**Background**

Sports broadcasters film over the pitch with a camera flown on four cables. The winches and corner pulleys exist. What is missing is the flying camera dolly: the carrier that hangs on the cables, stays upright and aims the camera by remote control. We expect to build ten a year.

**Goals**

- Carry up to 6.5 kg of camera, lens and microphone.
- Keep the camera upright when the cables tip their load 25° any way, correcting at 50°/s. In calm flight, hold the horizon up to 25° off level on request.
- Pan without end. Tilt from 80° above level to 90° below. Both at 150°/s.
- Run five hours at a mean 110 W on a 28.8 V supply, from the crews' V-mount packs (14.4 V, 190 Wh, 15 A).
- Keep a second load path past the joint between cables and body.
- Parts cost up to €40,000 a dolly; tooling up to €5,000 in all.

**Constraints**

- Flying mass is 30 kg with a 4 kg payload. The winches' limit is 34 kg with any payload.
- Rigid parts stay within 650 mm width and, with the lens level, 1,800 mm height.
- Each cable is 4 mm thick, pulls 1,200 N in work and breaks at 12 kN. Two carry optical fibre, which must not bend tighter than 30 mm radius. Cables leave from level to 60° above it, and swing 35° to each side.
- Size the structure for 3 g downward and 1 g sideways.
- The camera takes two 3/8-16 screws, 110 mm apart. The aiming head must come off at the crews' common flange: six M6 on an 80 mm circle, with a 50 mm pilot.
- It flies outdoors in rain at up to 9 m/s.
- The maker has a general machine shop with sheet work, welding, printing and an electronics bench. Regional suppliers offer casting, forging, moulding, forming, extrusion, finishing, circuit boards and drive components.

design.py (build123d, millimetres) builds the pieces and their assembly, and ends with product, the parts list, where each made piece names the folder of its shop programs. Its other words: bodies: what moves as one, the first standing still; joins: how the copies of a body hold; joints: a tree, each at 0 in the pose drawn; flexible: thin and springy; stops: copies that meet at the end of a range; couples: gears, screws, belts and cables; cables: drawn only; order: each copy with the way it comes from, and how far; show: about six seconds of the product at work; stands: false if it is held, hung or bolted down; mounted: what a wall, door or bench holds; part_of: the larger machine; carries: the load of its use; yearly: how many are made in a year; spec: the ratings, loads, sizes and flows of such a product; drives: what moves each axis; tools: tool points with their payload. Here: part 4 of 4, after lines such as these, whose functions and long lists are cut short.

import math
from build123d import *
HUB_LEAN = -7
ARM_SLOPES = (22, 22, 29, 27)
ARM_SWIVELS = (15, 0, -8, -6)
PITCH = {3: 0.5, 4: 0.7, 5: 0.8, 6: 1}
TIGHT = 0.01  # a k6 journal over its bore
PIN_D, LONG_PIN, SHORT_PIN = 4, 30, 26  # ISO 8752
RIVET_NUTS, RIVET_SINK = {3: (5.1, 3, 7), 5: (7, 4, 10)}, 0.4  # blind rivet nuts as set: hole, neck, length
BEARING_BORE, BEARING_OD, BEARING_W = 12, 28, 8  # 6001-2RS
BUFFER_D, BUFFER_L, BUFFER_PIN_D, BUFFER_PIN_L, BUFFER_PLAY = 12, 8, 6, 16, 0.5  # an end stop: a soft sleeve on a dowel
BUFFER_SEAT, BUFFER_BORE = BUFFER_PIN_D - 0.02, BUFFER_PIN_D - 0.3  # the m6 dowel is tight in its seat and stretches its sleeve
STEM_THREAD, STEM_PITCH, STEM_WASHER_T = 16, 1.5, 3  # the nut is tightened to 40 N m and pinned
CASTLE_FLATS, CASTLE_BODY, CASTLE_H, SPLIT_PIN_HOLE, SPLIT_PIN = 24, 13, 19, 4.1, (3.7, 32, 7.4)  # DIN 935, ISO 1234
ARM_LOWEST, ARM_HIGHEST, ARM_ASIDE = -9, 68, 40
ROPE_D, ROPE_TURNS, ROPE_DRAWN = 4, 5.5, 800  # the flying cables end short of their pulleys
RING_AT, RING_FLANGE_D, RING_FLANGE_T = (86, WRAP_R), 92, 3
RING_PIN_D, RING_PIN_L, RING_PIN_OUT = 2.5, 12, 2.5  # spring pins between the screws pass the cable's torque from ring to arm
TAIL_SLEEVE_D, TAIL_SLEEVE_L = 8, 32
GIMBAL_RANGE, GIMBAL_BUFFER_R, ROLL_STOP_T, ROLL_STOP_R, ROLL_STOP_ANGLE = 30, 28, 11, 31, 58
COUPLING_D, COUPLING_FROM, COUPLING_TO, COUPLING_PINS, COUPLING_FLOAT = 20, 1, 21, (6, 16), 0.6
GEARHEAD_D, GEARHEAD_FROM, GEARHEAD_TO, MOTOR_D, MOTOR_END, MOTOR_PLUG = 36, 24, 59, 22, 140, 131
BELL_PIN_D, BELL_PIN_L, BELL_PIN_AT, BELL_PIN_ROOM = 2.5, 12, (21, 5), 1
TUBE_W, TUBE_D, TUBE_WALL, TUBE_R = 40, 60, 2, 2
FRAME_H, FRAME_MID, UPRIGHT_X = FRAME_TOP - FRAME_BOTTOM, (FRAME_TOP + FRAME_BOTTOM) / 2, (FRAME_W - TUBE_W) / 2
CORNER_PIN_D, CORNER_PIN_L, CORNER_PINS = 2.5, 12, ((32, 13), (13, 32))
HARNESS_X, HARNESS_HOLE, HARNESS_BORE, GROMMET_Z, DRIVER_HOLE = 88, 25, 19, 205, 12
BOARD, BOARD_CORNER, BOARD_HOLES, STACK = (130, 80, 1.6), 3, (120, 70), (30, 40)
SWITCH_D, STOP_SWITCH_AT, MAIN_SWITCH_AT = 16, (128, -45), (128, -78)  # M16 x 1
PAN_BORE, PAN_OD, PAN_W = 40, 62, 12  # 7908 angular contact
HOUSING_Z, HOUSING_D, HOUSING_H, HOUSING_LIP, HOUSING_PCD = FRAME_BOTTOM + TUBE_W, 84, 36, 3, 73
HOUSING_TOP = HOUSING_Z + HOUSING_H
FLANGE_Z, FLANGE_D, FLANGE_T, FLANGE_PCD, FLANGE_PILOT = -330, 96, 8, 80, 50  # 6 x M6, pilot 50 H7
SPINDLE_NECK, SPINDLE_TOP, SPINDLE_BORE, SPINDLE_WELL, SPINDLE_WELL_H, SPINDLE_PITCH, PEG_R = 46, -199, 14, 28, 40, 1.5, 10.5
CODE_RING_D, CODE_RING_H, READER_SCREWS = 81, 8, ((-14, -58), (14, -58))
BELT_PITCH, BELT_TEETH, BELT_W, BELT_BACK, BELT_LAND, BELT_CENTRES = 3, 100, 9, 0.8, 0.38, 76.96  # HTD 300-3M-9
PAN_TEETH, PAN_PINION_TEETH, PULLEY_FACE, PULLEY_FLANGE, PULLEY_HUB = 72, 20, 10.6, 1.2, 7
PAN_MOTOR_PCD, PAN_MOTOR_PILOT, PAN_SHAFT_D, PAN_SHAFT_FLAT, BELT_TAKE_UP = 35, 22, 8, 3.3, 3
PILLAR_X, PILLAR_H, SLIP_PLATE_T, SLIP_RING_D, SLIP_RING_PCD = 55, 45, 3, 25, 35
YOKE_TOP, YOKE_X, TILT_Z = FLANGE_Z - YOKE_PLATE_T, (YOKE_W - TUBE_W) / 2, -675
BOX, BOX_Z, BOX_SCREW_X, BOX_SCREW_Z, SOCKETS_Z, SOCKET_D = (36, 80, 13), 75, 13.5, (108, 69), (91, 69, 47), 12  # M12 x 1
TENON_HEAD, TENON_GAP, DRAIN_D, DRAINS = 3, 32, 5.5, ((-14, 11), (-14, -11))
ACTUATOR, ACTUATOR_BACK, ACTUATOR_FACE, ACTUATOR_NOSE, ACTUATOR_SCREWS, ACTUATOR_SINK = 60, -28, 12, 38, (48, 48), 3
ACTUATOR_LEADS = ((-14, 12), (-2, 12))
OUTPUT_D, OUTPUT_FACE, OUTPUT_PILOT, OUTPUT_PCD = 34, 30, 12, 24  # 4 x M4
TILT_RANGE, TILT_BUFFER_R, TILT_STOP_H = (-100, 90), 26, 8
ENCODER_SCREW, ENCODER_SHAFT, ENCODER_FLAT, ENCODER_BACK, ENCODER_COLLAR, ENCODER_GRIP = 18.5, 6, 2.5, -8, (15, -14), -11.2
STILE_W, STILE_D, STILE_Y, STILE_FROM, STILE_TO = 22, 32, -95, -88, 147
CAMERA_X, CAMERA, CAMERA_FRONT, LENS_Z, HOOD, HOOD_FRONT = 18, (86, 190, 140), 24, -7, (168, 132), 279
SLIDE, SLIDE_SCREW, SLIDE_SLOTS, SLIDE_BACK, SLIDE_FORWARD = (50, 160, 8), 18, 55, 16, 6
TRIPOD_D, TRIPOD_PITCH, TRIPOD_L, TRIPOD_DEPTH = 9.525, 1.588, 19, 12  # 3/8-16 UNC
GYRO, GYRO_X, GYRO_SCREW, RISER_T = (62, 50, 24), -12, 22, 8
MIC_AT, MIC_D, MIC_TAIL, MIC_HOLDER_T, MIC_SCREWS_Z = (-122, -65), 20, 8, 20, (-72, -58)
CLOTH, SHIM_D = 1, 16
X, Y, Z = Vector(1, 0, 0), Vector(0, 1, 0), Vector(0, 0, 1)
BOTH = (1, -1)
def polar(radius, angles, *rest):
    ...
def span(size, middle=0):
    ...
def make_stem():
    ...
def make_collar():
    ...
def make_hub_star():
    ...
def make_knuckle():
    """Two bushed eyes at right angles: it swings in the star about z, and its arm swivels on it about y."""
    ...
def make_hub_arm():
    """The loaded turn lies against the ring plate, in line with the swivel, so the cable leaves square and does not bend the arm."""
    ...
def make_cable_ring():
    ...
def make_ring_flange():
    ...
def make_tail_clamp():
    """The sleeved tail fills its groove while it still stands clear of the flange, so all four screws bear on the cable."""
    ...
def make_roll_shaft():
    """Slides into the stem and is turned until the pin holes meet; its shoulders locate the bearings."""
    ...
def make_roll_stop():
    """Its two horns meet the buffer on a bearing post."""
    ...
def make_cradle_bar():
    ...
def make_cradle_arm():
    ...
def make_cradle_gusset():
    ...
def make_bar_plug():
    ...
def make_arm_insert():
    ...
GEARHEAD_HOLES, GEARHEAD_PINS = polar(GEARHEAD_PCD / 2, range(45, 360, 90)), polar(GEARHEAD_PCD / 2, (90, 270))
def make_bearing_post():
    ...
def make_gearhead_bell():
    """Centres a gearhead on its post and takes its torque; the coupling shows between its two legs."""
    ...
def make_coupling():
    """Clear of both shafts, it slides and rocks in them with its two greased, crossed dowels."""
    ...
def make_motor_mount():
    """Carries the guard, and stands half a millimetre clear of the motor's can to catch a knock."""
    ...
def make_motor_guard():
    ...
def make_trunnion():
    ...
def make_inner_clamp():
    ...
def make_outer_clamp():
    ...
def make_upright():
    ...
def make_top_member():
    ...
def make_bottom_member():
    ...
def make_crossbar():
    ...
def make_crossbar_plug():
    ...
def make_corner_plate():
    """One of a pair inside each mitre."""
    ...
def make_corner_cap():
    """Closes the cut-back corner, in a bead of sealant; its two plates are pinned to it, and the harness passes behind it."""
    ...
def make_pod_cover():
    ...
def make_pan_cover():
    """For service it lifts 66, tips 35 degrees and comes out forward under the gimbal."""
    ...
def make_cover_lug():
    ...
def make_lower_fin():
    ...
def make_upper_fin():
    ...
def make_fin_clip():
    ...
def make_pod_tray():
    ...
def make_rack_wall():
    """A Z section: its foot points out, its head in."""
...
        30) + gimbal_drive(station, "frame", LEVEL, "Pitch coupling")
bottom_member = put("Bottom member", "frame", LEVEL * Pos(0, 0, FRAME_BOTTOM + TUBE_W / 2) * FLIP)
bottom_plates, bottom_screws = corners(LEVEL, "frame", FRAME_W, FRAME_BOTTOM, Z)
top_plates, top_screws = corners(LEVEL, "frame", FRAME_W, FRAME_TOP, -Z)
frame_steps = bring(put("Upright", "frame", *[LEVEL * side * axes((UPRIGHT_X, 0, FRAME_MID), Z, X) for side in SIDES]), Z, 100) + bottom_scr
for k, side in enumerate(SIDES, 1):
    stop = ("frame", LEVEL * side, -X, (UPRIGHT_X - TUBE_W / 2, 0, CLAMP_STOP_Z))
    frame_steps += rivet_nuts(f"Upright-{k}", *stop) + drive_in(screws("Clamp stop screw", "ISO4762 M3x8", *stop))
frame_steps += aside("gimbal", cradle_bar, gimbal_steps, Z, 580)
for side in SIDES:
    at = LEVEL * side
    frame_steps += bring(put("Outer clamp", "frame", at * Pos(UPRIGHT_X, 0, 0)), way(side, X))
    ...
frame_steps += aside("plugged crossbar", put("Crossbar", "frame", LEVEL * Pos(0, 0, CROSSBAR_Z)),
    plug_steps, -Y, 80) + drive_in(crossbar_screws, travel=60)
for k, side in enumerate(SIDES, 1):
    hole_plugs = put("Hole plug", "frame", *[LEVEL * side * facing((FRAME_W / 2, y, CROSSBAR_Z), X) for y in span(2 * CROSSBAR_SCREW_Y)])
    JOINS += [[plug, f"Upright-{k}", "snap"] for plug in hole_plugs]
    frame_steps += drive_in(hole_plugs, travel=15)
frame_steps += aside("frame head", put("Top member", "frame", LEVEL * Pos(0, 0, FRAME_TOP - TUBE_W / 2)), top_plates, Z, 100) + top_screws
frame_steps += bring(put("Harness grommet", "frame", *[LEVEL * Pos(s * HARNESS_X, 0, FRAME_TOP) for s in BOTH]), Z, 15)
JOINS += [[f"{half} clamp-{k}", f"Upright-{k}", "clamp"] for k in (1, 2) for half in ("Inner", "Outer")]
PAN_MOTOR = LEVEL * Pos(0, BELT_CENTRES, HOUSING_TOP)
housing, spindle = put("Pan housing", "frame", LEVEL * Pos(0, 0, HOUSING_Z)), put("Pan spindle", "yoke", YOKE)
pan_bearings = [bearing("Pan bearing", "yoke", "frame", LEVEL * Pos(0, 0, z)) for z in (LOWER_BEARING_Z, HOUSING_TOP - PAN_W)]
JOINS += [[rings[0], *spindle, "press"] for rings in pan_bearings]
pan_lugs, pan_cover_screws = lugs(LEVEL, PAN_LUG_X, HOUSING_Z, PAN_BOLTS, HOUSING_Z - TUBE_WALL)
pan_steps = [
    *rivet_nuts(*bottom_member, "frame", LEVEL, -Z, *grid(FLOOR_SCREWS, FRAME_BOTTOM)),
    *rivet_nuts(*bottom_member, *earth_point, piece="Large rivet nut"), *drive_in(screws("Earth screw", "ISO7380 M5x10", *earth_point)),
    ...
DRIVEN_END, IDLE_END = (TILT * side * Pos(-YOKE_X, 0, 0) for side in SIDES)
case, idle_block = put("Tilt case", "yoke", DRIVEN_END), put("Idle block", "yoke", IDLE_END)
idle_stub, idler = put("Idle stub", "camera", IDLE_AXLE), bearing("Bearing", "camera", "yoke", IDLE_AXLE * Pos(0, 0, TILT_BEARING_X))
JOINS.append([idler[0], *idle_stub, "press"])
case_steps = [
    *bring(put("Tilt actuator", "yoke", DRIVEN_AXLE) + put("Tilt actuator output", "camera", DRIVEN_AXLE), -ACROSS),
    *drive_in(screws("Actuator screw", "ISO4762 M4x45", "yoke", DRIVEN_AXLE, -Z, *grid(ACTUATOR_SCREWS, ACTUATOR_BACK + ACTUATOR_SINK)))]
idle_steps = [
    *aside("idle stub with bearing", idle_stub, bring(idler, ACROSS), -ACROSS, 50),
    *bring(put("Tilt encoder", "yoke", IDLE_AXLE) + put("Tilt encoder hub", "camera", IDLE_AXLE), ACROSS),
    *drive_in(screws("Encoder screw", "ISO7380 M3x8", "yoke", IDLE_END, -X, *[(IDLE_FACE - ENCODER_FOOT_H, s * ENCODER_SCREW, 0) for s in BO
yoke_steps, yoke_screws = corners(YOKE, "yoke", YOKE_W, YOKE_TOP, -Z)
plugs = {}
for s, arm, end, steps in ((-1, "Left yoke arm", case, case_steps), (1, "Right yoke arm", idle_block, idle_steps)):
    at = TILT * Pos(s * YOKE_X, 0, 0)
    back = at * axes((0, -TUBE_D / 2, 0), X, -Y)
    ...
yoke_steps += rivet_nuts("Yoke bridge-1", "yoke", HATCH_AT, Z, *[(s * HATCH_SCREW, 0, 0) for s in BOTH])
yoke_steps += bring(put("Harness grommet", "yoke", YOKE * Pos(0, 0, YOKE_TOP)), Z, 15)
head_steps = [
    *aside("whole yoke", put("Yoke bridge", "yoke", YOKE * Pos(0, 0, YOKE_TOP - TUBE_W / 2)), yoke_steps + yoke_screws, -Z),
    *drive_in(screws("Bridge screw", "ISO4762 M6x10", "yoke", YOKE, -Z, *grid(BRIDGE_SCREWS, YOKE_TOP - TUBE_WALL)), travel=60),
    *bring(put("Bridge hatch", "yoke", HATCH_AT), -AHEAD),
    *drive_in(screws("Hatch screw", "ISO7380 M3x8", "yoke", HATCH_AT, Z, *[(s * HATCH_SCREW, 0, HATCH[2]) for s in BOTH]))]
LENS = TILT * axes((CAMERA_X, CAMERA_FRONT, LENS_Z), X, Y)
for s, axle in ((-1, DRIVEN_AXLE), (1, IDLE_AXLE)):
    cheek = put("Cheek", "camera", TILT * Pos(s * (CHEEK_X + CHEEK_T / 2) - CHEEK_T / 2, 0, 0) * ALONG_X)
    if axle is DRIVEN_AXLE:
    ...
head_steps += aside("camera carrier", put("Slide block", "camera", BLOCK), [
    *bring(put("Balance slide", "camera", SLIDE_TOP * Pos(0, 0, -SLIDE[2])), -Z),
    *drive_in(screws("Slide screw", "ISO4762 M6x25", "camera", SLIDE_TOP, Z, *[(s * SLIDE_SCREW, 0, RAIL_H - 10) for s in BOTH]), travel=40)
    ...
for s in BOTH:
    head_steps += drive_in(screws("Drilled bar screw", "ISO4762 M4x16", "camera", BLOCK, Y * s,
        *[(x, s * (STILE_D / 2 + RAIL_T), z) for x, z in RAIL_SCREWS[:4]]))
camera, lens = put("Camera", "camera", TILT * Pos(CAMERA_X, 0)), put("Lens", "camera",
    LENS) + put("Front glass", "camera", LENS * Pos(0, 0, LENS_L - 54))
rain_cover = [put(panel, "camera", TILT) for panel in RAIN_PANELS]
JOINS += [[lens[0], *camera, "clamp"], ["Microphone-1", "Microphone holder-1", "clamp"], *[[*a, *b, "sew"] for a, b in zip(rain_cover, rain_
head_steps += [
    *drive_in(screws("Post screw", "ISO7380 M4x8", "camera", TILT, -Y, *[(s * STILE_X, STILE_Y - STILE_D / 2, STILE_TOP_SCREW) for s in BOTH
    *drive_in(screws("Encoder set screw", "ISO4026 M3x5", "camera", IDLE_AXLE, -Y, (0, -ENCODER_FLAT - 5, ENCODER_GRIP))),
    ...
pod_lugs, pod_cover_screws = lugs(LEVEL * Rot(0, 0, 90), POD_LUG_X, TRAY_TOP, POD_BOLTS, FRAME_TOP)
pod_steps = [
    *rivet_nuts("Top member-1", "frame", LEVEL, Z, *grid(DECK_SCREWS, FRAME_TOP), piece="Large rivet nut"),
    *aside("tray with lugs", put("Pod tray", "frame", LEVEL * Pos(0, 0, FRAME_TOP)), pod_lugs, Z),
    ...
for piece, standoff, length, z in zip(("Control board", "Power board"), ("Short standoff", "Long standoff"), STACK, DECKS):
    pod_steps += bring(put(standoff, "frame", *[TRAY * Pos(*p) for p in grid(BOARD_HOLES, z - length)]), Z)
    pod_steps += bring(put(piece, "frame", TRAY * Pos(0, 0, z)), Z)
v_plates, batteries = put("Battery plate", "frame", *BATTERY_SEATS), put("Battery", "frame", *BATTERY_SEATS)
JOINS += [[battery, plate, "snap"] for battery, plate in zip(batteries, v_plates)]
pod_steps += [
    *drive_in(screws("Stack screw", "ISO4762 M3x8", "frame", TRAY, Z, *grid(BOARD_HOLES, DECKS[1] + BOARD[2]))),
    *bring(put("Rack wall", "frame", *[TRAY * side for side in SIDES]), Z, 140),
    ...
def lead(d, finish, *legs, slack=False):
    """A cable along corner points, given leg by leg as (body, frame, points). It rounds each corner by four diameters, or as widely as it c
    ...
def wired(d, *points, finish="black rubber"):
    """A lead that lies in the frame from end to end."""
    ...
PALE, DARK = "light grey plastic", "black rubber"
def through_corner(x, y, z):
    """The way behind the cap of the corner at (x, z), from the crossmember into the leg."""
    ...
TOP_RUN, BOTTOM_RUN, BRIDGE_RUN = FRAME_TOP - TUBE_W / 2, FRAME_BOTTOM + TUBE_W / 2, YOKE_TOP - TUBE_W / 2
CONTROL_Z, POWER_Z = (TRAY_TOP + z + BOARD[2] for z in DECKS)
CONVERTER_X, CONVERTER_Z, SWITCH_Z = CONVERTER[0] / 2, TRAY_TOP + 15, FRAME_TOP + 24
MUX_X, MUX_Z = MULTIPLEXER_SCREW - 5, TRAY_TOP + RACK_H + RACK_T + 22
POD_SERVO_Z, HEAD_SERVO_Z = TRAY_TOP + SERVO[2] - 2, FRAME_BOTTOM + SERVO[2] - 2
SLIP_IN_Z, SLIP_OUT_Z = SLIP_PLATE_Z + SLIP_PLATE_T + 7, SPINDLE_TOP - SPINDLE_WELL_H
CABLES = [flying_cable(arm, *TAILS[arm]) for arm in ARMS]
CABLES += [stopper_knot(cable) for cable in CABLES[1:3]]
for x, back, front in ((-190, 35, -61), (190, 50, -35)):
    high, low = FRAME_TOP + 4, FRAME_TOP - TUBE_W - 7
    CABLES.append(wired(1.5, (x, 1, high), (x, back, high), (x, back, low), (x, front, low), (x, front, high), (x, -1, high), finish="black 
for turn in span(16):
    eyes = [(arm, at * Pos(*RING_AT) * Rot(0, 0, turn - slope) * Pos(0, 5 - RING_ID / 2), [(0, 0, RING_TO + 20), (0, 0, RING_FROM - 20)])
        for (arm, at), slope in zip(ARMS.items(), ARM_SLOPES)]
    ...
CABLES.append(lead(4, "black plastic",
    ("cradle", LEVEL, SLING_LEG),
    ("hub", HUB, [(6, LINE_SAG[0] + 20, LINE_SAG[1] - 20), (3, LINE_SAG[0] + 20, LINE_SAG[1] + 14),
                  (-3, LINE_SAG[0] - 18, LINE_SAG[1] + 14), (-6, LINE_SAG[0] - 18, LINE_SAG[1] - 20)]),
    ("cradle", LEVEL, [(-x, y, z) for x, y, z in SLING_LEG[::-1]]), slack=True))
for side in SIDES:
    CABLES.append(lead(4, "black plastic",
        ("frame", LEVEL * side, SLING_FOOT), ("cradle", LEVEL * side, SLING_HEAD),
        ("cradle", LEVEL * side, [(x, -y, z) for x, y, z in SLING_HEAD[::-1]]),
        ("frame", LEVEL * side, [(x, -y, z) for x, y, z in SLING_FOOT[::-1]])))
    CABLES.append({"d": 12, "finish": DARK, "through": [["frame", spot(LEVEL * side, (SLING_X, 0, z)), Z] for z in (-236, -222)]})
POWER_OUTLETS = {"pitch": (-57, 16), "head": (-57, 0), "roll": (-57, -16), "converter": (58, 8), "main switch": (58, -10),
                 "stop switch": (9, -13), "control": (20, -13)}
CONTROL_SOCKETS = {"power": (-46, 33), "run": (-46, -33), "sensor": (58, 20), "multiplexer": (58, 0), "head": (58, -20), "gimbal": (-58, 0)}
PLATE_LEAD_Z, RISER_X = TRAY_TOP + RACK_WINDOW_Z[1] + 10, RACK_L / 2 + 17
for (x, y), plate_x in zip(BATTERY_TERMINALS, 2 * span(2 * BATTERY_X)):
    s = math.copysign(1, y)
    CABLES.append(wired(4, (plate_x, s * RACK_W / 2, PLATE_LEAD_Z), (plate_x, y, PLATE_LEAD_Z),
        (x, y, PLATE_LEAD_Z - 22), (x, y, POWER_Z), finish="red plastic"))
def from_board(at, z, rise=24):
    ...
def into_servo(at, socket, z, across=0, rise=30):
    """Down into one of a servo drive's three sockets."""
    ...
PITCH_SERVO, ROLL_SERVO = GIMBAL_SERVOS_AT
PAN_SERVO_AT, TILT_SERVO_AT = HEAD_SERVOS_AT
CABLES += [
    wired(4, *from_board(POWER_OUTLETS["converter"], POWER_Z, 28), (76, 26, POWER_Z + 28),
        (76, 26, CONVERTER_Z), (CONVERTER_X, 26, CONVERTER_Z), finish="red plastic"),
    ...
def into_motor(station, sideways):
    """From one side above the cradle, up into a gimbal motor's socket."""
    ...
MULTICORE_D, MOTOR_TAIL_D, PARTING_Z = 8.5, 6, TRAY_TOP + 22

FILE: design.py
for s, at, loop, tails in (
        (-1, PITCH_SERVO, [(-135, 40, 15), (-182, 52, -50), (-140, 68, -50)],
         [([(-82, 68, -50)], PITCH_STATIONS[1], 40), ([(-112, 68, -50), (-50, 68, -32)], PITCH_STATIONS[0], -68)]),
        (1, ROLL_SERVO, [(-135, 52, 15), (-182, 120, -50), (-140, 171, -50), (-110, 171, -50)],
         [([(-85, 171, -50)], ROLL_STATIONS[0], 45), ([(-56, 171, -50), (-56, 110, -32)], ROLL_STATIONS[1], -56)])):
    y, inside = s * (MULTICORE_D / 2 + 0.1), TUBE_W / 2 - UPRIGHT_X
    CABLES.append(lead(MULTICORE_D, DARK,
        ("frame", LEVEL, [(-HARNESS_X, y, PARTING_Z), (-HARNESS_X, y, TOP_RUN - 8), (-150, y, TOP_RUN - 8), *through_corner(-UPRIGHT_X, y, TOP_RUN),
                          (inside - 26, y, GROMMET_Z + 70), (inside - 26, y, GROMMET_Z + 14), (inside + 16, y, GROMMET_Z - 9),
                          (-221, 12 + y, 130), (-195, 25 + y, 88)]),
        ("cradle", LEVEL, [(-145, 40 + y, 58), *loop])))
    for socket, (bends, station, sideways) in zip((0, 2), tails):
        CABLES.append(wired(MOTOR_TAIL_D, *into_servo(at, socket, POD_SERVO_Z, 0, 32)[::-1], (-HARNESS_X, y, POD_SERVO_Z + 32), (-HARNESS_X, y, PARTING_Z)))
        CABLES.append(lead(MOTOR_TAIL_D, DARK, ("cradle", LEVEL, [loop[-1], *bends]), into_motor(station, sideways)))

# The two trunks down the right upright, and the leads under the pan cover
TRUNKS = [[(HARNESS_X, y, TOP_RUN), *through_corner(UPRIGHT_X, y, TOP_RUN),
    *through_corner(UPRIGHT_X, y, BOTTOM_RUN)[::-1], (HARNESS_X, y, BOTTOM_RUN)] for y in (6, -6)]
CABLES += [
    wired(5, *from_board(POWER_OUTLETS["head"], POWER_Z, 44), (HARNESS_X, 6, POWER_Z + 44), *TRUNKS[0], (HARNESS_X, 6, -255),
        (112, -30, -250), *into_servo(PAN_SERVO_AT, 1, HEAD_SERVO_Z, 5, 54)),
    wired(5, (CONVERTER_X, -6, CONVERTER_Z), (HARNESS_X, -6, CONVERTER_Z), *TRUNKS[1],
        (HARNESS_X, -6, -215), (60, -20, SLIP_IN_Z), (30, 0, SLIP_IN_Z), (11, 0, SLIP_IN_Z)),
    wired(3, *from_board(CONTROL_SOCKETS["head"], CONTROL_Z), (HARNESS_X + 7, 0, CONTROL_Z + 24), (HARNESS_X + 7, 0, TOP_RUN + 4), (125, 14, TOP_RUN),
          *[(x, 14, z) for x, _, z in TRUNKS[0][1:-1]], (122, 14, BOTTOM_RUN), (HARNESS_X + 7, 0, BOTTOM_RUN + 4),
              (HARNESS_X + 7, 0, -262), *into_servo(PAN_SERVO_AT, 2, HEAD_SERVO_Z, 6, 42), finish="blue plastic"),
    wired(3, (MUX_X, -14, MUX_Z), (RISER_X, -14, MUX_Z), (RISER_X, -14, 610), (HARNESS_X - 7, 0, 520),
        (HARNESS_X - 7, 0, TOP_RUN - 7), (120, -14, TOP_RUN - 7),
          *[(x, -14, z) for x, _, z in TRUNKS[0][1:-1]], (120, -14, BOTTOM_RUN - 7), (HARNESS_X - 7, 0, BOTTOM_RUN - 7),
              (HARNESS_X - 7, 0, -210), (50, 24, SLIP_IN_Z), (9.5, 5.5, SLIP_IN_Z), finish="yellow plastic"),
    wired(4, *into_servo(PAN_SERVO_AT, 2, HEAD_SERVO_Z, -5, 36)[::-1], (58, -25, -268), (58, 35, -268), (68, BELT_CENTRES, -275),
        (48, BELT_CENTRES, HOUSING_TOP - 51), (30, BELT_CENTRES, HOUSING_TOP - 51)),
    wired(3, (0, -CODE_RING_D / 2 - 25, -234), (0, -85, -234), *into_servo(PAN_SERVO_AT, 1, HEAD_SERVO_Z, -5, 70)),
    wired(5, *into_servo(PAN_SERVO_AT, 0, HEAD_SERVO_Z)[::-1], *into_servo(TILT_SERVO_AT, 0, HEAD_SERVO_Z)),
    wired(5, *into_servo(TILT_SERVO_AT, 2, HEAD_SERVO_Z, 0, 70)[::-1], (-60, -25, SLIP_IN_Z), (-30, 0, SLIP_IN_Z), (-11, 0, SLIP_IN_Z)),
]


def down_yoke(s, start, y, d, *end):
    """From the slip ring through the spindle, along the bridge and down one arm."""
    x = s * YOKE_X
    return lead(d, DARK, ("yoke", YOKE, [(*start, SLIP_OUT_Z), (*start, BRIDGE_RUN), (s * 50, y, BRIDGE_RUN), *through_corner(x, y, BRIDGE_RUN)]),
        ("yoke", TILT * Pos(x, 0, 0), end))


def from_plug(line, reach=36):
    return ("yoke", PLACE_OF[plugs[line]], [(18, 0, PLUG_OUTLET), (reach, 0, PLUG_OUTLET)])


def into_camera(x, z):
    return [(CAMERA_X + x, -272, z - 32), (CAMERA_X + x, CAMERA_BACK + 2, z - 32)]


SOCKET_BACK, BUNDLE_R = -TUBE_D / 2 - BOX[2] + 6, 4.4
for s in BOTH:
    low, middle, top = ((s * x, y) for x, y in polar(BUNDLE_R, (-60, 0, 60)))
    CABLES += [down_yoke(s, start, y, 4, (0, y, z), (0, SOCKET_BACK, z)) for start, y, z in zip((middle, top), (0, 6), SOCKETS_Z)]
    # The lowest socket's lead comes through the slot and down inside the box
    CABLES.append(down_yoke(s, low, -6, 3, (4.5, -6, 110), (4.5, -33.5, 72), (3, -33.5, 54), (0, SOCKET_BACK, SOCKETS_Z[2])))
LENS_SERVO_X, LENS_SERVO_Y = CAMERA_X + 66, CAMERA_FRONT + 36
CABLES += [
    # The tilt encoder's lead leaves the arm by one of the two drains
    down_yoke(1, (0, 0), 11, 3, (0, 11, 120), (-DRAINS[0][0], 11, 70), (-DRAINS[0][0], 11, 18), (-ENCODER_BACK, 10, 6)),
    # The thick loop to the camera, a coax and a hybrid lead, swings about the tilt axis
    *[lead(6, DARK, from_plug(line, 60), ("yoke", TILT, [(290 - 7 * k, -50, 10)]),
           ("camera", TILT, [(296 - 7 * k, -55, -55), (258, -100, -102 + 4 * k), (170, -200 - 8 * k, -94),
               (110, -268 - 8 * k, -86), *into_camera(12 - 24 * k, -12)]), slack=True)
      for k, line in enumerate(("Video", "Camera"))],
    lead(3, DARK, from_plug("Gyro", 30), ("yoke", TILT, [(200, -64, -6)]),
         ("camera", TILT, [(190, -128, -5), (150, -165, 32), (80, -160, 102), (GYRO_X + 18, -150, 134),
             (GYRO_X + 18, STILE_Y - GYRO[1] / 2, 134)]), slack=True),
    *[lead(d, DARK, from_plug(line, reach), ("yoke", DRIVEN_END, [(out, -52, -20), (x, -40, -drop), (x, y, -drop), (x, y, -ACTUATOR / 2)]), slack=True)
      for line, d, reach, out, drop, (x, y) in zip(("Motor", "Feedback"), (5, 4), (36, 30), (-28, -20), (98, 92), ACTUATOR_LEADS)],
    lead(4, DARK, from_plug("Sound", 30), ("yoke", TILT, [(-198, -58, -15)]),
         ("camera", TILT, [(-185, -70, -98), (-150, -132, -102), (MIC_AT[0] - 2, -122, MIC_AT[1] - 8),
             (MIC_AT[0], STILE_Y + STILE_D / 2 - MIC_TAIL, MIC_AT[1])]), slack=True),
    # The lens's 12-pin lead, and its lanyard of 1.5 mm wire rope
    lead(5, DARK, ("camera", TILT, [(LENS_SERVO_X, LENS_SERVO_Y, LENS_Z), (LENS_SERVO_X, 0, LENS_Z), (CAMERA_X + CAMERA[0] / 2, 0, LENS_Z)])),
    lead(1.5, "steel", ("camera", LENS, [*[(x, y, 26 - k / 2) for k, (x, y) in enumerate(polar(34.6, range(180, 585, 45)))],
        (-54, -16, 4), (-54, -16, -24), (-CAMERA[0] / 2, -16, -24)]), slack=True),
]
# The rain cover's draw cords
CABLES += [lead(2.5, "black fabric", ("camera", TILT, [(x, -170, -84), (x - 8, -172, -98), (x - 8 - reach, -176, drop)]), slack=True)
           for x, reach, drop in ((-78, 34, -100), (-64, 28, -128), (-52, 36, -112))]


def copies(piece, shape=None):
    shape = shape or make_screw(SCREWS[piece])
    return [place * shape for place in PLACES[piece]]


if __name__ == "__main__":
    assembly = Compound(children=[
        *copies("Stem", make_stem()),  # Stem
        *copies("Red collar", make_collar()),  # Red collar
        *copies("Hub star", make_hub_star()),  # Hub star
        *copies("Knuckle", make_knuckle()),  # Knuckle
        *copies("Hub arm", make_hub_arm()),  # Hub arm
        *copies("Cable ring", make_cable_ring()),  # Cable ring
        *copies("Ring flange", make_ring_flange()),  # Ring flange
        *copies("Tail clamp", make_tail_clamp()),  # Tail clamp
        *copies("Roll shaft", make_roll_shaft()),  # Roll shaft
        *copies("Roll stop", make_roll_stop()),  # Roll stop
        *copies("Cradle bar", make_cradle_bar()),  # Cradle bar
        *copies("Cradle arm", make_cradle_arm()),  # Cradle arm
        *copies("Cradle gusset", make_cradle_gusset()),  # Cradle gusset
        *copies("Bar plug", make_bar_plug()),  # Bar plug
        *copies("Arm insert", make_arm_insert()),  # Arm insert
        *copies("Bearing post", make_bearing_post()),  # Bearing post
        *copies("Gearhead bell", make_gearhead_bell()),  # Gearhead bell
        *copies("Roll coupling", make_coupling()),  # Roll coupling
        *copies("Pitch coupling", make_coupling()),  # Pitch coupling
        *copies("Motor mount", make_motor_mount()),  # Motor mount
        *copies("Motor guard", make_motor_guard()),  # Motor guard
        *copies("Trunnion", make_trunnion()),  # Trunnion
        *copies("Inner clamp", make_inner_clamp()),  # Inner clamp
        *copies("Outer clamp", make_outer_clamp()),  # Outer clamp
        *copies("Upright", make_upright()),  # Upright
        *copies("Top member", make_top_member()),  # Top member
        *copies("Bottom member", make_bottom_member()),  # Bottom member
        *copies("Crossbar", make_crossbar()),  # Crossbar
        *copies("Crossbar plug", make_crossbar_plug()),  # Crossbar plug
        *copies("Corner plate", make_corner_plate()),  # Corner plate
        *copies("Corner cap", make_corner_cap()),  # Corner cap
        *copies("Pod cover", make_pod_cover()),  # Pod cover
        *copies("Pan cover", make_pan_cover()),  # Pan cover
        *copies("Cover lug", make_cover_lug()),  # Cover lug
        *copies("Lower fin", make_lower_fin()),  # Lower fin
        *copies("Upper fin", make_upper_fin()),  # Upper fin
        *copies("Fin clip", make_fin_clip()),  # Fin clip
        *copies("Pod tray", make_pod_tray()),  # Pod tray
        *copies("Rack wall", make_rack_wall()),  # Rack wall
        *copies("Rack shelf", make_rack_shelf()),  # Rack shelf
        *copies("Trim weight", make_trim_weight()),  # Trim weight
        *copies("Power board", make_power_board()),  # Power board
        *copies("Control board", make_control_board()),  # Control board
        *copies("Pan floor", make_pan_floor()),  # Pan floor
        *copies("Pan housing", make_pan_housing()),  # Pan housing
        *copies("Pan spacer", make_pan_spacer()),  # Pan spacer
        *copies("Inner spacer", make_inner_spacer()),  # Inner spacer
        *copies("Pan spindle", make_pan_spindle()),  # Pan spindle
        *copies("Labyrinth ring", make_labyrinth_ring()),  # Labyrinth ring
        *copies("Pan motor plate", make_pan_motor_plate()),  # Pan motor plate
        *copies("Slip ring plate", make_slip_ring_plate()),  # Slip ring plate
        *copies("Yoke plate", make_yoke_plate()),  # Yoke plate
        *copies("Yoke bridge", make_yoke_bridge()),  # Yoke bridge
        *copies("Bridge hatch", make_bridge_hatch()),  # Bridge hatch
        *copies("Right yoke arm", make_right_yoke_arm()),  # Right yoke arm
        *copies("Left yoke arm", make_left_yoke_arm()),  # Left yoke arm
        *copies("Connector box", make_connector_box()),  # Connector box
        *copies("Tilt case", make_tilt_case()),  # Tilt case
        *copies("Idle block", make_idle_block()),  # Idle block
        *copies("Idle stub", make_idle_stub()),  # Idle stub
        *copies("Cheek", make_cheek()),  # Cheek
        *copies("Cradle post", make_cradle_post()),  # Cradle post
        *copies("Drilled bar", make_drilled_bar()),  # Drilled bar
        *copies("Slide block", make_slide_block()),  # Slide block
        *copies("Balance slide", make_balance_slide()),  # Balance slide
        *copies("Gyro riser", make_gyro_riser()),  # Gyro riser
        *copies("Microphone holder", make_microphone_holder()),  # Microphone holder
        *copies("Rain flap", make_rain_panel("Rain flap")),  # Rain flap
        *copies("Rain gusset", make_rain_panel("Rain gusset")),  # Rain gusset
        *copies("Rain sleeve", make_rain_panel("Rain sleeve")),  # Rain sleeve
        *copies("Rain cuff", make_rain_panel("Rain cuff")),  # Rain cuff
        *copies("Bearing inner ring", make_ring(BEARING_BORE, 17.1, BEARING_W)),  # Bearing inner ring
        *copies("Bearing outer ring", make_ring(17.7, BEARING_OD, BEARING_W)),  # Bearing outer ring
        *copies("Pan bearing inner ring", make_ring(PAN_BORE, 48, PAN_W)),  # Pan bearing inner ring
        *copies("Pan bearing outer ring", make_ring(48.2, PAN_OD, PAN_W)),  # Pan bearing outer ring
        *copies("Gimbal motor", make_gimbal_motor()),  # Gimbal motor
        *copies("Gimbal motor shaft", make_gimbal_motor_shaft()),  # Gimbal motor shaft
        *copies("Pan motor", make_pan_motor()),  # Pan motor
        *copies("Pan motor shaft", make_pan_motor_shaft()),  # Pan motor shaft
        *copies("Tilt actuator", make_tilt_actuator()),  # Tilt actuator
        *copies("Tilt actuator output", make_tilt_actuator_output()),  # Tilt actuator output
        *copies("Pan pulley", make_pulley(PAN_TEETH, PAN_BORE + 0.05, 56, (X, -X))),  # Pan pulley
        *copies("Pan pinion", make_pulley(PAN_PINION_TEETH, PAN_SHAFT_D, 18, (Y,))),  # Pan pinion
        *copies("Pan belt", make_pan_belt()),  # Pan belt
        *copies("Pan encoder ring", make_code_ring()),  # Pan encoder ring
        *copies("Pan encoder reader", make_code_reader()),  # Pan encoder reader
        *copies("Tilt encoder", make_tilt_encoder()),  # Tilt encoder
        *copies("Tilt encoder hub", make_tilt_encoder_hub()),  # Tilt encoder hub
        *copies("Slip ring stator", make_slip_ring_stator()),  # Slip ring stator
        *copies("Slip ring rotor", make_slip_ring_rotor()),  # Slip ring rotor
        *copies("Spindle nut", make_spindle_nut()),  # Spindle nut
        *copies("Servo drive", make_servo_drive()),  # Servo drive
        *copies("Inertial sensor", make_inertial_sensor()),  # Inertial sensor
        *copies("Head gyro", make_head_gyro()),  # Head gyro
        *copies("Fibre multiplexer", make_multiplexer()),  # Fibre multiplexer
        *copies("Converter", make_converter()),  # Converter
        *copies("Battery", make_battery()),  # Battery
        *copies("Battery plate", make_battery_plate()),  # Battery plate
        *copies("Stop switch", make_switch()),  # Stop switch
        *copies("Main switch", make_switch()),  # Main switch
        *copies("Motor socket", make_panel_socket("Motor")),  # Motor socket
        *copies("Motor plug", make_angled_plug("Motor")),  # Motor plug
        *copies("Feedback socket", make_panel_socket("Feedback")),  # Feedback socket
        *copies("Feedback plug", make_angled_plug("Feedback")),  # Feedback plug
        *copies("Sound socket", make_panel_socket("Sound")),  # Sound socket
        *copies("Sound plug", make_angled_plug("Sound")),  # Sound plug
        *copies("Video socket", make_panel_socket("Video")),  # Video socket
        *copies("Video plug", make_angled_plug("Video")),  # Video plug
        *copies("Camera socket", make_panel_socket("Camera")),  # Camera socket
        *copies("Camera plug", make_angled_plug("Camera")),  # Camera plug
        *copies("Gyro socket", make_panel_socket("Gyro")),  # Gyro socket
        *copies("Gyro plug", make_angled_plug("Gyro")),  # Gyro plug
        *copies("Camera", make_camera()),  # Camera
        *copies("Lens", make_lens()),  # Lens
        *copies("Front glass", make_front_glass()),  # Front glass
        *copies("Camera screw", make_camera_screw()),  # Camera screw
        *copies("Microphone", make_microphone()),  # Microphone
        *copies("Harness grommet", make_grommet()),  # Harness grommet
        *copies("Fibre gland", make_gland()),  # Fibre gland
        *copies("Rivet nut", make_rivet_nut(3)),  # Rivet nut
        *copies("Large rivet nut", make_rivet_nut(5)),  # Large rivet nut
        *copies("Hole plug", make_hole_plug()),  # Hole plug
        *copies("Tube plug", make_tube_plug()),  # Tube plug
        *copies("Tail sleeve", make_ring(ROPE_D, TAIL_SLEEVE_D, TAIL_SLEEVE_L)),  # Tail sleeve
        *copies("Buffer", make_ring(BUFFER_BORE, BUFFER_D, BUFFER_L)),  # Buffer
        *copies("Knuckle bush", make_flanged_bush()),  # Knuckle bush
        *copies("Camera shim", make_ring(10, SHIM_D, CLOTH)),  # Camera shim
        *copies("Floor nut", make_lock_nut(3)),  # Floor nut
        *copies("Slip ring pillar", make_standoff(4, PILLAR_H)),  # Slip ring pillar
        *copies("Short standoff", make_standoff(3, STACK[0])),  # Short standoff
        *copies("Long standoff", make_standoff(3, STACK[1])),  # Long standoff
        *copies("Long pin", make_spring_pin(PIN_D, LONG_PIN)),  # Long pin
        *copies("Short pin", make_spring_pin(PIN_D, SHORT_PIN)),  # Short pin
        *copies("Corner pin", make_spring_pin(CORNER_PIN_D, CORNER_PIN_L)),  # Corner pin
        *copies("Bell pin", make_spring_pin(BELL_PIN_D, BELL_PIN_L)),  # Bell pin
        *copies("Ring pin", make_spring_pin(RING_PIN_D, RING_PIN_L)),  # Ring pin
        *copies("Buffer pin", make_dowel(BUFFER_PIN_D, BUFFER_PIN_L)),  # Buffer pin
        *copies("Coupling pin", make_dowel(PIN_D + TIGHT, COUPLING_D)),  # Coupling pin
        *copies("Split pin", make_split_pin()),  # Split pin
        *copies("Arm pin", make_shoulder_screw()),  # Arm pin
        *copies("Arm pin washer", make_ring(6.4, 12, 1.6)),  # Arm pin washer
        *copies("Arm pin nut", make_lock_nut(6)),  # Arm pin nut

        *copies("Stem washer", make_ring(17, 30, STEM_WASHER_T)),  # Stem washer
        *copies("Stem nut", make_castle_nut()),  # Stem nut
        *copies("Gusset nut", make_lock_nut(5)),  # Gusset nut
        *copies("Fin nut", make_lock_nut(3)),  # Fin nut
        *copies("Holder nut", make_lock_nut(4)),  # Holder nut
        *copies("Trim nut", make_lock_nut(5)),  # Trim nut
        *copies("Thumb screw", make_thumb_screw()),  # Thumb screw
        *copies("Ring screw"),  # Ring screw
        *copies("Tail screw"),  # Tail screw
        *copies("Bar plug screw"),  # Bar plug screw
        *copies("Gusset screw"),  # Gusset screw
        *copies("Guard screw"),  # Guard screw
        *copies("Gearhead screw"),  # Gearhead screw
        *copies("Bell screw"),  # Bell screw
        *copies("Pinch screw"),  # Pinch screw
        *copies("Bar screw"),  # Bar screw
        *copies("Corner screw"),  # Corner screw
        *copies("Mitre screw"),  # Mitre screw
        *copies("Clamp screw"),  # Clamp screw
        *copies("Clamp stop screw"),  # Clamp stop screw
        *copies("Earth screw"),  # Earth screw
        *copies("Crossbar plug screw"),  # Crossbar plug screw
        *copies("Inside screw"),  # Inside screw
        *copies("Deck screw"),  # Deck screw
        *copies("Cover screw"),  # Cover screw
        *copies("Motor plate screw"),  # Motor plate screw
        *copies("Reader screw"),  # Reader screw
        *copies("Catch screw"),  # Catch screw
        *copies("Pan motor screw"),  # Pan motor screw
        *copies("Pinion screw"),  # Pinion screw
        *copies("Plate screw"),  # Plate screw
        *copies("Unit screw"),  # Unit screw
        *copies("Floor screw"),  # Floor screw
        *copies("Flange screw"),  # Flange screw
        *copies("Actuator screw"),  # Actuator screw
        *copies("Output screw"),  # Output screw
        *copies("Encoder set screw"),  # Encoder set screw
        *copies("Encoder screw"),  # Encoder screw
        *copies("Tenon screw"),  # Tenon screw
        *copies("Box screw"),  # Box screw
        *copies("Bridge screw"),  # Bridge screw
        *copies("Hatch screw"),  # Hatch screw
        *copies("Cheek screw"),  # Cheek screw
        *copies("Post screw"),  # Post screw
        *copies("Slide screw"),  # Slide screw
        *copies("Gyro screw"),  # Gyro screw
        *copies("Drilled bar screw"),  # Drilled bar screw
        *copies("Holder screw"),  # Holder screw
        *copies("Stack screw"),  # Stack screw
        *copies("Trim screw"),  # Trim screw
        *copies("Fin screw"),  # Fin screw
        *copies("Clip screw"),  # Clip screw
    ])

ALUMINIUM, STRONG_ALUMINIUM, SHEET_ALUMINIUM, STAINLESS = "aluminium 6061-T6", "aluminium 7075-T6", "aluminium 5052-H32", "stainless steel 303"
SHAFT_STEEL = "stainless steel 420"
BLACK, RED, CLEAR_ANODISED, BRIGHT = "black anodised", "red anodised", "aluminium", "stainless steel"
SATIN, PLASTIC = "black paint", "black plastic"
BLACK_SCREWS = ("Hatch screw", "Floor screw", "Bar screw", "Gusset screw", "Bell screw", "Clamp stop screw", "Cover screw",
    "Crossbar plug screw", "Pinch screw", "Tenon screw")


def made(piece, material, finish=BLACK, folder=None):
    return {piece: {"folder": folder or piece.lower().replace(" ", "_"), "material": material, "finish": finish}}


def bought(name, material, finish, grams, *threads):
    return {"bought": name, "material": material, "finish": finish, "grams": grams, "threads": list(threads)}


def thread(male, d, z0, z1, at=(0, 0), pitch=None):
    return {"male": male, "d": d, "pitch": pitch or PITCH[d], "from": [*at, z0], "to": [*at, z1]}


def radial_thread(d, out, r0, r1, z):
    return {"male": False, "d": d, "pitch": PITCH[d], "from": out * r1 + Z * z, "to": out * r0 + Z * z}


def connector(line, kind):
    d, pitch = mating_thread(line)
    return {f"{line} socket": bought(f"panel socket {kind}, IP67", "brass", "nickel", 14, thread(True, SOCKET_D, 0, -6, pitch=1), thread(True, d, 3, 11, pitch=pitch)),
            f"{line} plug": bought(f"angled cable plug {kind}, IP67", "PA6", PLASTIC, 18, thread(False, d, 0, 7, pitch=pitch))}


def hinge(name, on, moves, frame, axis, **more):
    return {"name": name, "type": "hinge", "on": on, "moves": moves, "at": spot(frame), "axis": way(frame, axis), **more}


GIMBAL_SERVO = "brushless planetary gear motor 22 mm, 24 V 120 W, 36 mm gearhead 200:1, 8 N m, 20 N m peak, absolute encoder, cross-drilled shaft"
PAN_SERVO = "brushless planetary gear motor 45 mm flat, 24 V 70 W, 42 mm gearhead 6:1, 0.7 N m, encoder"
TILT_SERVO = "strain wave servo actuator size 11, 100:1, 24 V 40 W, 5 N m, 11 N m peak, crossed roller output, encoder, power-off brake, IP65"
PAN_BEARING = "angular contact ball bearing 7908, 40 x 62 x 12, sealed, matched for light preload"
PAN_ENCODER = "magnetic encoder ring and reader, slim ring 81, bore 40, absolute 18 bit"
TILT_ENCODER = "absolute hollow-shaft encoder 30 mm, bore 6 with set screw collar, spring plate mount, 17 bit, 5 V, IP67"
SLIP_RING_UNIT = "capsule slip ring 25 mm, 36 ways to 5 A and one 75 ohm HD-SDI channel"
ZOOM_LENS = "broadcast zoom lens 14 x 4.3, B4 mount, with servos and hood"

product = {
    "name": "Cable camera dolly",
    "yearly": 10,
    "pieces": {
        **made("Stem", "stainless steel 316", BRIGHT),
        **made("Red collar", ALUMINIUM, RED, "collar"),
        **made("Hub star", STRONG_ALUMINIUM),
        **made("Knuckle", STRONG_ALUMINIUM),
        **made("Hub arm", STRONG_ALUMINIUM),
        **made("Cable ring", STRONG_ALUMINIUM),
        **made("Ring flange", ALUMINIUM),
        **made("Tail clamp", STRONG_ALUMINIUM),
        **made("Roll shaft", SHAFT_STEEL, BRIGHT),
        **made("Roll stop", STRONG_ALUMINIUM),
        **made("Cradle bar", ALUMINIUM),
        **made("Cradle arm", ALUMINIUM),
        **made("Cradle gusset", ALUMINIUM),
        **made("Bar plug", ALUMINIUM),
        **made("Arm insert", ALUMINIUM),
        **made("Bearing post", STRONG_ALUMINIUM),
        **made("Gearhead bell", ALUMINIUM),
        **made("Roll coupling", STRONG_ALUMINIUM, RED, "coupling"),
        **made("Pitch coupling", STRONG_ALUMINIUM, BLACK, "coupling"),
        **made("Motor mount", ALUMINIUM),
        **made("Motor guard", SHEET_ALUMINIUM),
        **made("Trunnion", SHAFT_STEEL, BRIGHT),
        **made("Inner clamp", ALUMINIUM),
        **made("Outer clamp", ALUMINIUM),
        **made("Upright", ALUMINIUM),
        **made("Top member", ALUMINIUM),
        **made("Bottom member", ALUMINIUM),
        **made("Crossbar", ALUMINIUM),
        **made("Crossbar plug", ALUMINIUM),
        **made("Corner plate", ALUMINIUM),
        **made("Corner cap", ALUMINIUM),
        **made("Pod cover", "ABS", SATIN),
        **made("Pan cover", "ABS", SATIN),
        **made("Cover lug", ALUMINIUM),
        **made("Lower fin", "ABS", SATIN),
        **made("Upper fin", "ABS", SATIN),
        **made("Fin clip", "PA12", PLASTIC),
        **made("Pod tray", SHEET_ALUMINIUM),
        **made("Rack wall", SHEET_ALUMINIUM, CLEAR_ANODISED),
        **made("Rack shelf", SHEET_ALUMINIUM, CLEAR_ANODISED),
        **made("Trim weight", "mild steel S235", "zinc steel"),
        **made("Power board", "FR4", "green plastic"),
        **made("Control board", "FR4", "green plastic"),
        **made("Pan floor", SHEET_ALUMINIUM),
        **made("Pan housing", ALUMINIUM, CLEAR_ANODISED),
        **made("Pan spacer", ALUMINIUM, CLEAR_ANODISED),
        **made("Inner spacer", ALUMINIUM, CLEAR_ANODISED),
        **made("Pan spindle", STRONG_ALUMINIUM),
        **made("Labyrinth ring", ALUMINIUM, CLEAR_ANODISED),
        **made("Pan motor plate", ALUMINIUM, CLEAR_ANODISED),
        **made("Slip ring plate", SHEET_ALUMINIUM, CLEAR_ANODISED),
        **made("Yoke plate", ALUMINIUM),
        **made("Yoke bridge", ALUMINIUM),
        **made("Bridge hatch", SHEET_ALUMINIUM),
        **made("Right yoke arm", ALUMINIUM),
        **made("Left yoke arm", ALUMINIUM),
        **made("Connector box", ALUMINIUM),
        **made("Tilt case", ALUMINIUM),
        **made("Idle block", STAINLESS, "blackened steel"),
        **made("Idle stub", STAINLESS, BRIGHT),
        **made("Cheek", ALUMINIUM),
        **made("Cradle post", ALUMINIUM),
        **made("Drilled bar", ALUMINIUM),
        **made("Slide block", ALUMINIUM),
        **made("Balance slide", ALUMINIUM),
        **made("Gyro riser", ALUMINIUM),
        **made("Microphone holder", ALUMINIUM),
        **made("Rain sleeve", "fabric", "black fabric"),
        **made("Rain flap", "fabric", "black fabric"),
        **made("Rain gusset", "fabric", "black fabric"),
        **made("Rain cuff", "fabric", "black fabric"),
        "Bearing inner ring": {"bought": "BEARING 6001"},
        "Bearing outer ring": {"bought": "BEARING 6001"},
        "Pan bearing inner ring": bought(PAN_BEARING, "bearing steel 100Cr6", "steel", 45),
        "Pan bearing outer ring": bought(PAN_BEARING, "bearing steel 100Cr6", "steel", 65),
        "Gimbal motor": bought(GIMBAL_SERVO, "stainless steel", SATIN, 370, *[thread(False, 3, GEARHEAD_FROM, GEARHEAD_FROM + 7.5, p) for p in GEARHEAD_HOLES]),
        "Gimbal motor shaft": bought(GIMBAL_SERVO, "stainless steel", BRIGHT, 8),
        "Pan motor": bought(PAN_SERVO, "stainless steel", BRIGHT, 400, *[thread(False, 4, 0, -8, p) for p in PAN_MOTOR_HOLES]),
        "Pan motor shaft": bought(PAN_SERVO, "stainless steel", BRIGHT, 15),
        "Tilt actuator": bought(TILT_SERVO, "aluminium", "aluminium", 530),
        "Tilt actuator output": bought(TILT_SERVO, "stainless steel", BRIGHT, 120, *[thread(False, 4, OUTPUT_FACE, OUTPUT_FACE - 9.5, p) for p in OUTPUT_HOLES]),
        "Pan pulley": bought("timing pulley HTD 3M, 72 teeth, 9 mm belt, bore 40", "aluminium 6061",
            "aluminium", 105, *[radial_thread(4, X * s, 20, 28, PULLEY_HUB / 2) for s in BOTH]),
        "Pan pinion": bought("timing pulley HTD 3M, 20 teeth, 9 mm belt, bore 8", "aluminium 6061",
            "aluminium", 12, radial_thread(4, Y, 4, 9, PULLEY_HUB / 2)),
        "Pan belt": {**bought("timing belt round-tooth 3 mm, 9 wide, endless, 300 long, 100 teeth", "rubber", "black rubber", 6), "flexible": True},
        "Pan encoder ring": bought(PAN_ENCODER, "stainless steel", "steel", 140),
        "Pan encoder reader": bought(PAN_ENCODER, "zinc die casting", "zinc", 32),
        "Tilt encoder": bought(TILT_ENCODER, "aluminium", SATIN, 35),
        "Tilt encoder hub": bought(TILT_ENCODER, "stainless steel", BRIGHT, 14, radial_thread(3, -Y, ENCODER_SHAFT / 2, ENCODER_COLLAR[0] / 2, ENCODER_GRIP)),
        "Slip ring stator": bought(SLIP_RING_UNIT, "aluminium", "aluminium", 60),
        "Slip ring rotor": bought(SLIP_RING_UNIT, "aluminium", "brass", 15),
        "Spindle nut": bought("self-locking shaft nut M40 x 1.5, 58 x 9", "steel",
            "zinc steel", 90, thread(False, PAN_BORE, 0, 9, pitch=SPINDLE_PITCH)),
        "Servo drive": bought("two-channel brushless servo drive 18 to 60 V, 2 x 6 A, 2 x 16 A peak, CAN", "aluminium", "blue paint", 85),
        "Inertial sensor": bought("inertial measurement unit, 6 axes, 5 V, CAN", "aluminium", "orange paint", 55),
        "Head gyro": bought("three-axis rate gyro 5 V, CAN with 120 ohm termination, IP67", "aluminium", "white paint", 120),
        "Fibre multiplexer": bought("fibre-optic camera multiplexer 12 V 15 W, video, audio and data", "aluminium", SATIN, 800),
        "Converter": bought("DC-DC converter 18 to 75 V in, 12 V 100 W out, three fused outputs", "aluminium", "aluminium", 260),
        "Battery": bought("V-mount lithium-ion battery 14.4 V 190 Wh, 15 A, with protection and thermistor", "PC", "dark grey plastic", 1300),
        "Battery plate": bought("V-mount battery plate with latch, contacts and lead", "PC", PLASTIC, 150),
        **{piece: bought("latching push switch M16 x 1, 36 V 10 A, IP67", "aluminium", BLACK, 18, thread(True, SWITCH_D, 0, -10, pitch=1))
           for piece in ("Stop switch", "Main switch")},
        **{piece: entry for box in HEAD_LINES.values() for line, kind in box.items() for piece, entry in connector(line, kind).items()},
        "Camera": bought("2/3-inch broadcast box camera 12 V 24 W, B4 mount with clamp ring", "aluminium", SATIN, 1700,
                         *[thread(False, TRIPOD_D, CAMERA_TOP, CAMERA_TOP - TRIPOD_DEPTH, (0, y), TRIPOD_PITCH)
                             for y in span(2 * SLIDE_SLOTS, STILE_Y)]),
        "Lens": bought(ZOOM_LENS, "aluminium", SATIN, 1900),
        "Front glass": bought(ZOOM_LENS, "glass", "clear", 80),
        "Camera screw": bought("camera screw 3/8-16 UNC x 19", "stainless steel", BRIGHT,
            18, thread(True, TRIPOD_D, 0, -TRIPOD_L, pitch=TRIPOD_PITCH)),
        "Microphone": bought("shotgun microphone 20 mm with windshield", "aluminium", PLASTIC, 200),
        "Harness grommet": {**bought(f"rubber grommet for a {HARNESS_HOLE} mm hole, {HARNESS_HOLE} x {HARNESS_BORE}, {TUBE_WALL} mm panel",
            "rubber", "black rubber", 2.99), "flexible": True},
        "Fibre gland": {"bought": "GLAND M12", "finish": PLASTIC},
        **{piece: bought(f"slotted spring pin ISO 8752 {d} x {length}, heavy duty, {shear} kN", "stainless steel 420", BRIGHT, grams)
           for piece, d, length, shear, grams in (("Long pin", PIN_D, LONG_PIN, 11.24, 1.8), ("Short pin", PIN_D, SHORT_PIN, 11.24, 1.2),
                                                  ("Corner pin", CORNER_PIN_D, CORNER_PIN_L, 4.38, 0.3), ("Bell pin", BELL_PIN_D, BELL_PIN_L, 4.38, 0.3),
                                                  ("Ring pin", RING_PIN_D, RING_PIN_L, 4.38, 0.3))},
        **{piece: bought(f"blind rivet nut M{d}, small countersunk head, sheet 0.5-2, stainless", "stainless steel", BRIGHT, grams,
                         thread(False, d, -RIVET_NUTS[d][1], -RIVET_NUTS[d][2])) for piece, d, grams in (("Rivet nut", 3, 0.8), ("Large rivet nut", 5, 1.6))},
        "Thumb screw": bought("knurled thumb screw M4 x 10, with collar, head 16 x 9.5", "stainless steel", "blackened steel", 8.5, thread(True, 4, 0, -10)),
        "Hole plug": {**bought("hole plug 12 mm, flat head 15.5, panel 0.8 to 3.2", "PA6", PLASTIC, 0.64), "flexible": True},
        "Camera shim": bought("shim ring 10 x 16 x 1, steel, DIN 988", "stainless steel", BRIGHT, 1),
        **{piece: bought(f"male-female hexagon standoff M{d} x {length} + {2 * d}, stainless", "stainless steel", BRIGHT, grams,
                         thread(True, d, 0, -2 * d), thread(False, d, length, length - 2.5 * d))
           for piece, d, length, grams in (("Slip ring pillar", 4, PILLAR_H, 15),
               ("Short standoff", 3, STACK[0], 2), ("Long standoff", 3, STACK[1], 8))},
        "Arm pin": bought("shoulder screw 8 x 30, M6, ISO 7379, stainless", "stainless steel", BRIGHT, 19, thread(True, 6, -1.5, -11)),
        "Knuckle bush": bought("flanged composite bush 8 x 10 x 7.5, flange 15, bronze back", "bronze with PTFE lining", "bronze", 2.5),
        "Stem nut": bought("castle nut DIN 935 M16 x 1.5, stainless", "stainless steel", BRIGHT, 38,
            thread(False, STEM_THREAD, 0, CASTLE_H, pitch=STEM_PITCH)),
        "Split pin": bought("split pin ISO 1234 4 x 32, stainless", "stainless steel", BRIGHT, 3.3),
        "Coupling pin": bought("hardened dowel pin ISO 8734 4 m6 x 20, stainless", "stainless steel 420", BRIGHT, 2),
        "Tail sleeve": bought("EPDM rubber tube 4 x 8, 32 long", "rubber", "black rubber", 1.4),
        "Buffer": bought("polyurethane buffer sleeve 5.7 x 12 x 8, 90 Shore A", "polyurethane rubber", "black rubber", 0.8),
        "Tube plug": bought("ribbed end plug for tube 30 x 30 x 3", "polyethylene", PLASTIC, 4.5),
        **{piece: {"bought": standard, "material": "stainless steel", "finish": "blackened steel" if piece in BLACK_SCREWS else BRIGHT}
            for piece, standard in {
            "Arm pin washer": "ISO7089 M6", "Arm pin nut": "ISO7040 M6", "Stem washer": "ISO7089 M16",
            "Buffer pin": "ISO2338 6x16", "Gusset nut": "ISO7040 M5", "Fin nut": "ISO10511 M3", "Floor nut": "ISO10511 M3",
            "Holder nut": "ISO10511 M4", "Trim nut": "ISO7040 M5", **SCREWS}.items()},
    },
    "bodies": BODIES,
    # Bearing rings stand as pressed on k6 journals and in N7 seats, and shoulders locate them
    # The lens's clamp is the camera's own locking ring, and a battery's snap is its plate's sprung latch
    "joins": JOINS,
    "joints": [
        # A hub arm follows its cable's pull, up and sideways; nothing but that pull ends its rise and its swivel
        *[hinge(f"swing {k}", "hub", link, eye, Z, range=[ARM_LOWEST - slope, ARM_HIGHEST - slope], holds_by="load")
            for k, ((link, eye), slope) in enumerate(zip(KNUCKLES.items(), ARM_SLOPES), 1)],
        *[hinge(f"swivel {k}", f"knuckle {k}", arm, at, Y, range=span(2 * ARM_ASIDE, -swivel), holds_by="load")
            for k, ((arm, at), swivel) in enumerate(zip(ARMS.items(), ARM_SWIVELS), 1)],
        hinge("roll", "hub", "cradle", LEVEL, Y, range=span(2 * GIMBAL_RANGE, HUB_LEAN)),
        hinge("pitch", "cradle", "frame", LEVEL, X, range=span(2 * GIMBAL_RANGE)),
        hinge("pan", "frame", "yoke", LEVEL * Pos(0, 0, HOUSING_Z + HOUSING_H / 2), Z),
        hinge("tilt", "yoke", "camera", TILT, X, range=TILT_RANGE),
        hinge("pan motor", "frame", "pan rotor", PAN_MOTOR, Z),
    ],
    "stops": [
        *[{"joint": f"swing {k}", "at": ARM_LOWEST - slope, "between": [f"Knuckle-{k}", "Hub star-1"]} for k, slope in enumerate(ARM_SLOPES, 1)],
        *[{"joint": "roll", "at": end, "between": ["Buffer-1", "Roll stop-1"]} for end in span(2 * GIMBAL_RANGE, HUB_LEAN)],
        *[{"joint": "pitch", "at": end, "between": ["Inner clamp-1", "Buffer-3"]} for end in span(2 * GIMBAL_RANGE)],
        *[{"joint": "tilt", "at": end, "between": ["Buffer-5", "Tilt case-1"]} for end in TILT_RANGE],
    ],
    "couples": [
        {"follows": "pan motor", "drive": "pan", "between": ["Pan pinion-1", "Pan pulley-1"], "belt": "Pan belt-1"},
    ],
    # In flight the frame hangs plumb and the hub leans; the batteries balance the camera, and the clamps and trim weights trim another payload.
    "drives": [  # roll and pitch each have two motors; one is named and the ratings are the pair's
        {"joint": "roll", "by": ["Gimbal motor-1", "Gimbal motor shaft-1"], "rated": 16, "peak": 40, "speed": 60},
        {"joint": "pitch", "by": ["Gimbal motor-3", "Gimbal motor shaft-3"], "rated": 16, "peak": 40, "speed": 60},
        {"joint": "pan", "by": ["Pan motor-1", "Pan motor shaft-1"], "rated": 2.4, "peak": 5, "speed": 180},
        {"joint": "tilt", "by": ["Tilt actuator-1", "Tilt actuator output-1"], "rated": 5, "peak": 11, "speed": 180, "brake": True},  # holds 11 N m
    ],
    "tools": [{"on": "Camera-1", "at": spot(LENS), "payload_kg": 6.5}],
    # Rails: 28.8 V, 30 A from two strings of two batteries, each through a 20 A fuse and a diode on a heat sink; the motors' 590 W and
    #   the electronics' 60 W take 23 A, and the drives share out the rest for peaks. A capacitor and a 36 V clamp take what braking gives back.
    #   Switched and fused from there: the pitch drive (15 A), the roll drive (15 A) and the two head drives (10 A).
    #   12 V, 8 A from the converter (5 A fuse, main switch) to camera and lens, multiplexer and control board.
    #   5 V, 0.1 A from the control board to the inertial sensor; each drive feeds its own encoders with 5 V.
    # Pitch and roll motors with their encoders: a channel each of the two drives in the pod, by the multicores out of the left upright.
    # Pan motor and pan encoder: the right-hand drive under the pan cover.
    # Tilt actuator with its brake, tilt encoder and head gyro: the left-hand one, through the slip ring; its second channel lifts the brake.
    # The CAN bus ends in 120 ohms on the control board and in the head gyro. All fuses on the power board are 58 V blades.
    # Camera, lens and microphone: the trunks in the right upright, the slip ring and the connector boxes; out by the two fibres.
    # The drives' switch on the power board is held on by one loop, through the stop switch under the tray and the control board's run output:
    #   either cuts all four drives and closes the tilt brake, so the ground can stop them in flight. The main switch turns everything off.
    "cables": CABLES,
    # Leads are drawn into each tube before its corners are closed, and the flying cables are wound on at the stadium
    "order": [{"put": bottom_member}, *bottom_plates, *pan_steps, *frame_steps, *head_steps, *pod_steps],
    "show": [
        {"move": {"pan": 150, "tilt": -30}, "seconds": 1.8},
        {"move": {"pan": 215, "tilt": -85, "roll": -14}, "seconds": 1.3},
        {"move": {"pan": 290, "tilt": 25, "roll": 8, "pitch": 14}, "seconds": 1.6},
        {"move": {"pan": 360, "tilt": 0, "roll": 0, "pitch": 0}, "seconds": 1.3},
    ],
    "carries": [{"on": ["Balance slide-1"], "newtons": 26}],  # with the 3.9 kg of camera, lens and microphone: the rated 6.5 kg
    "stands": False,
    "mounted": ["Hub star-1"],  # nothing is bolted down: the hub hangs on the four flying cables
    "part_of": "four-winch stadium cable camera system",
    "spec": {"size": [580, None, 1600], "grams": 30000, "volts": 28.8, "watts": 110,
        "run_hours": 5, "mates": [["Pan spindle-1", f"PCD {FLANGE_PCD}"]],
             "loads": [{"on": "Cable ring-1", "newtons": 1200, "way": way(ARMS["arm 1"], X), "at": spot(ARMS["arm 1"], (RING_AT[0], ROPE_D / 2, 0))}]},
}
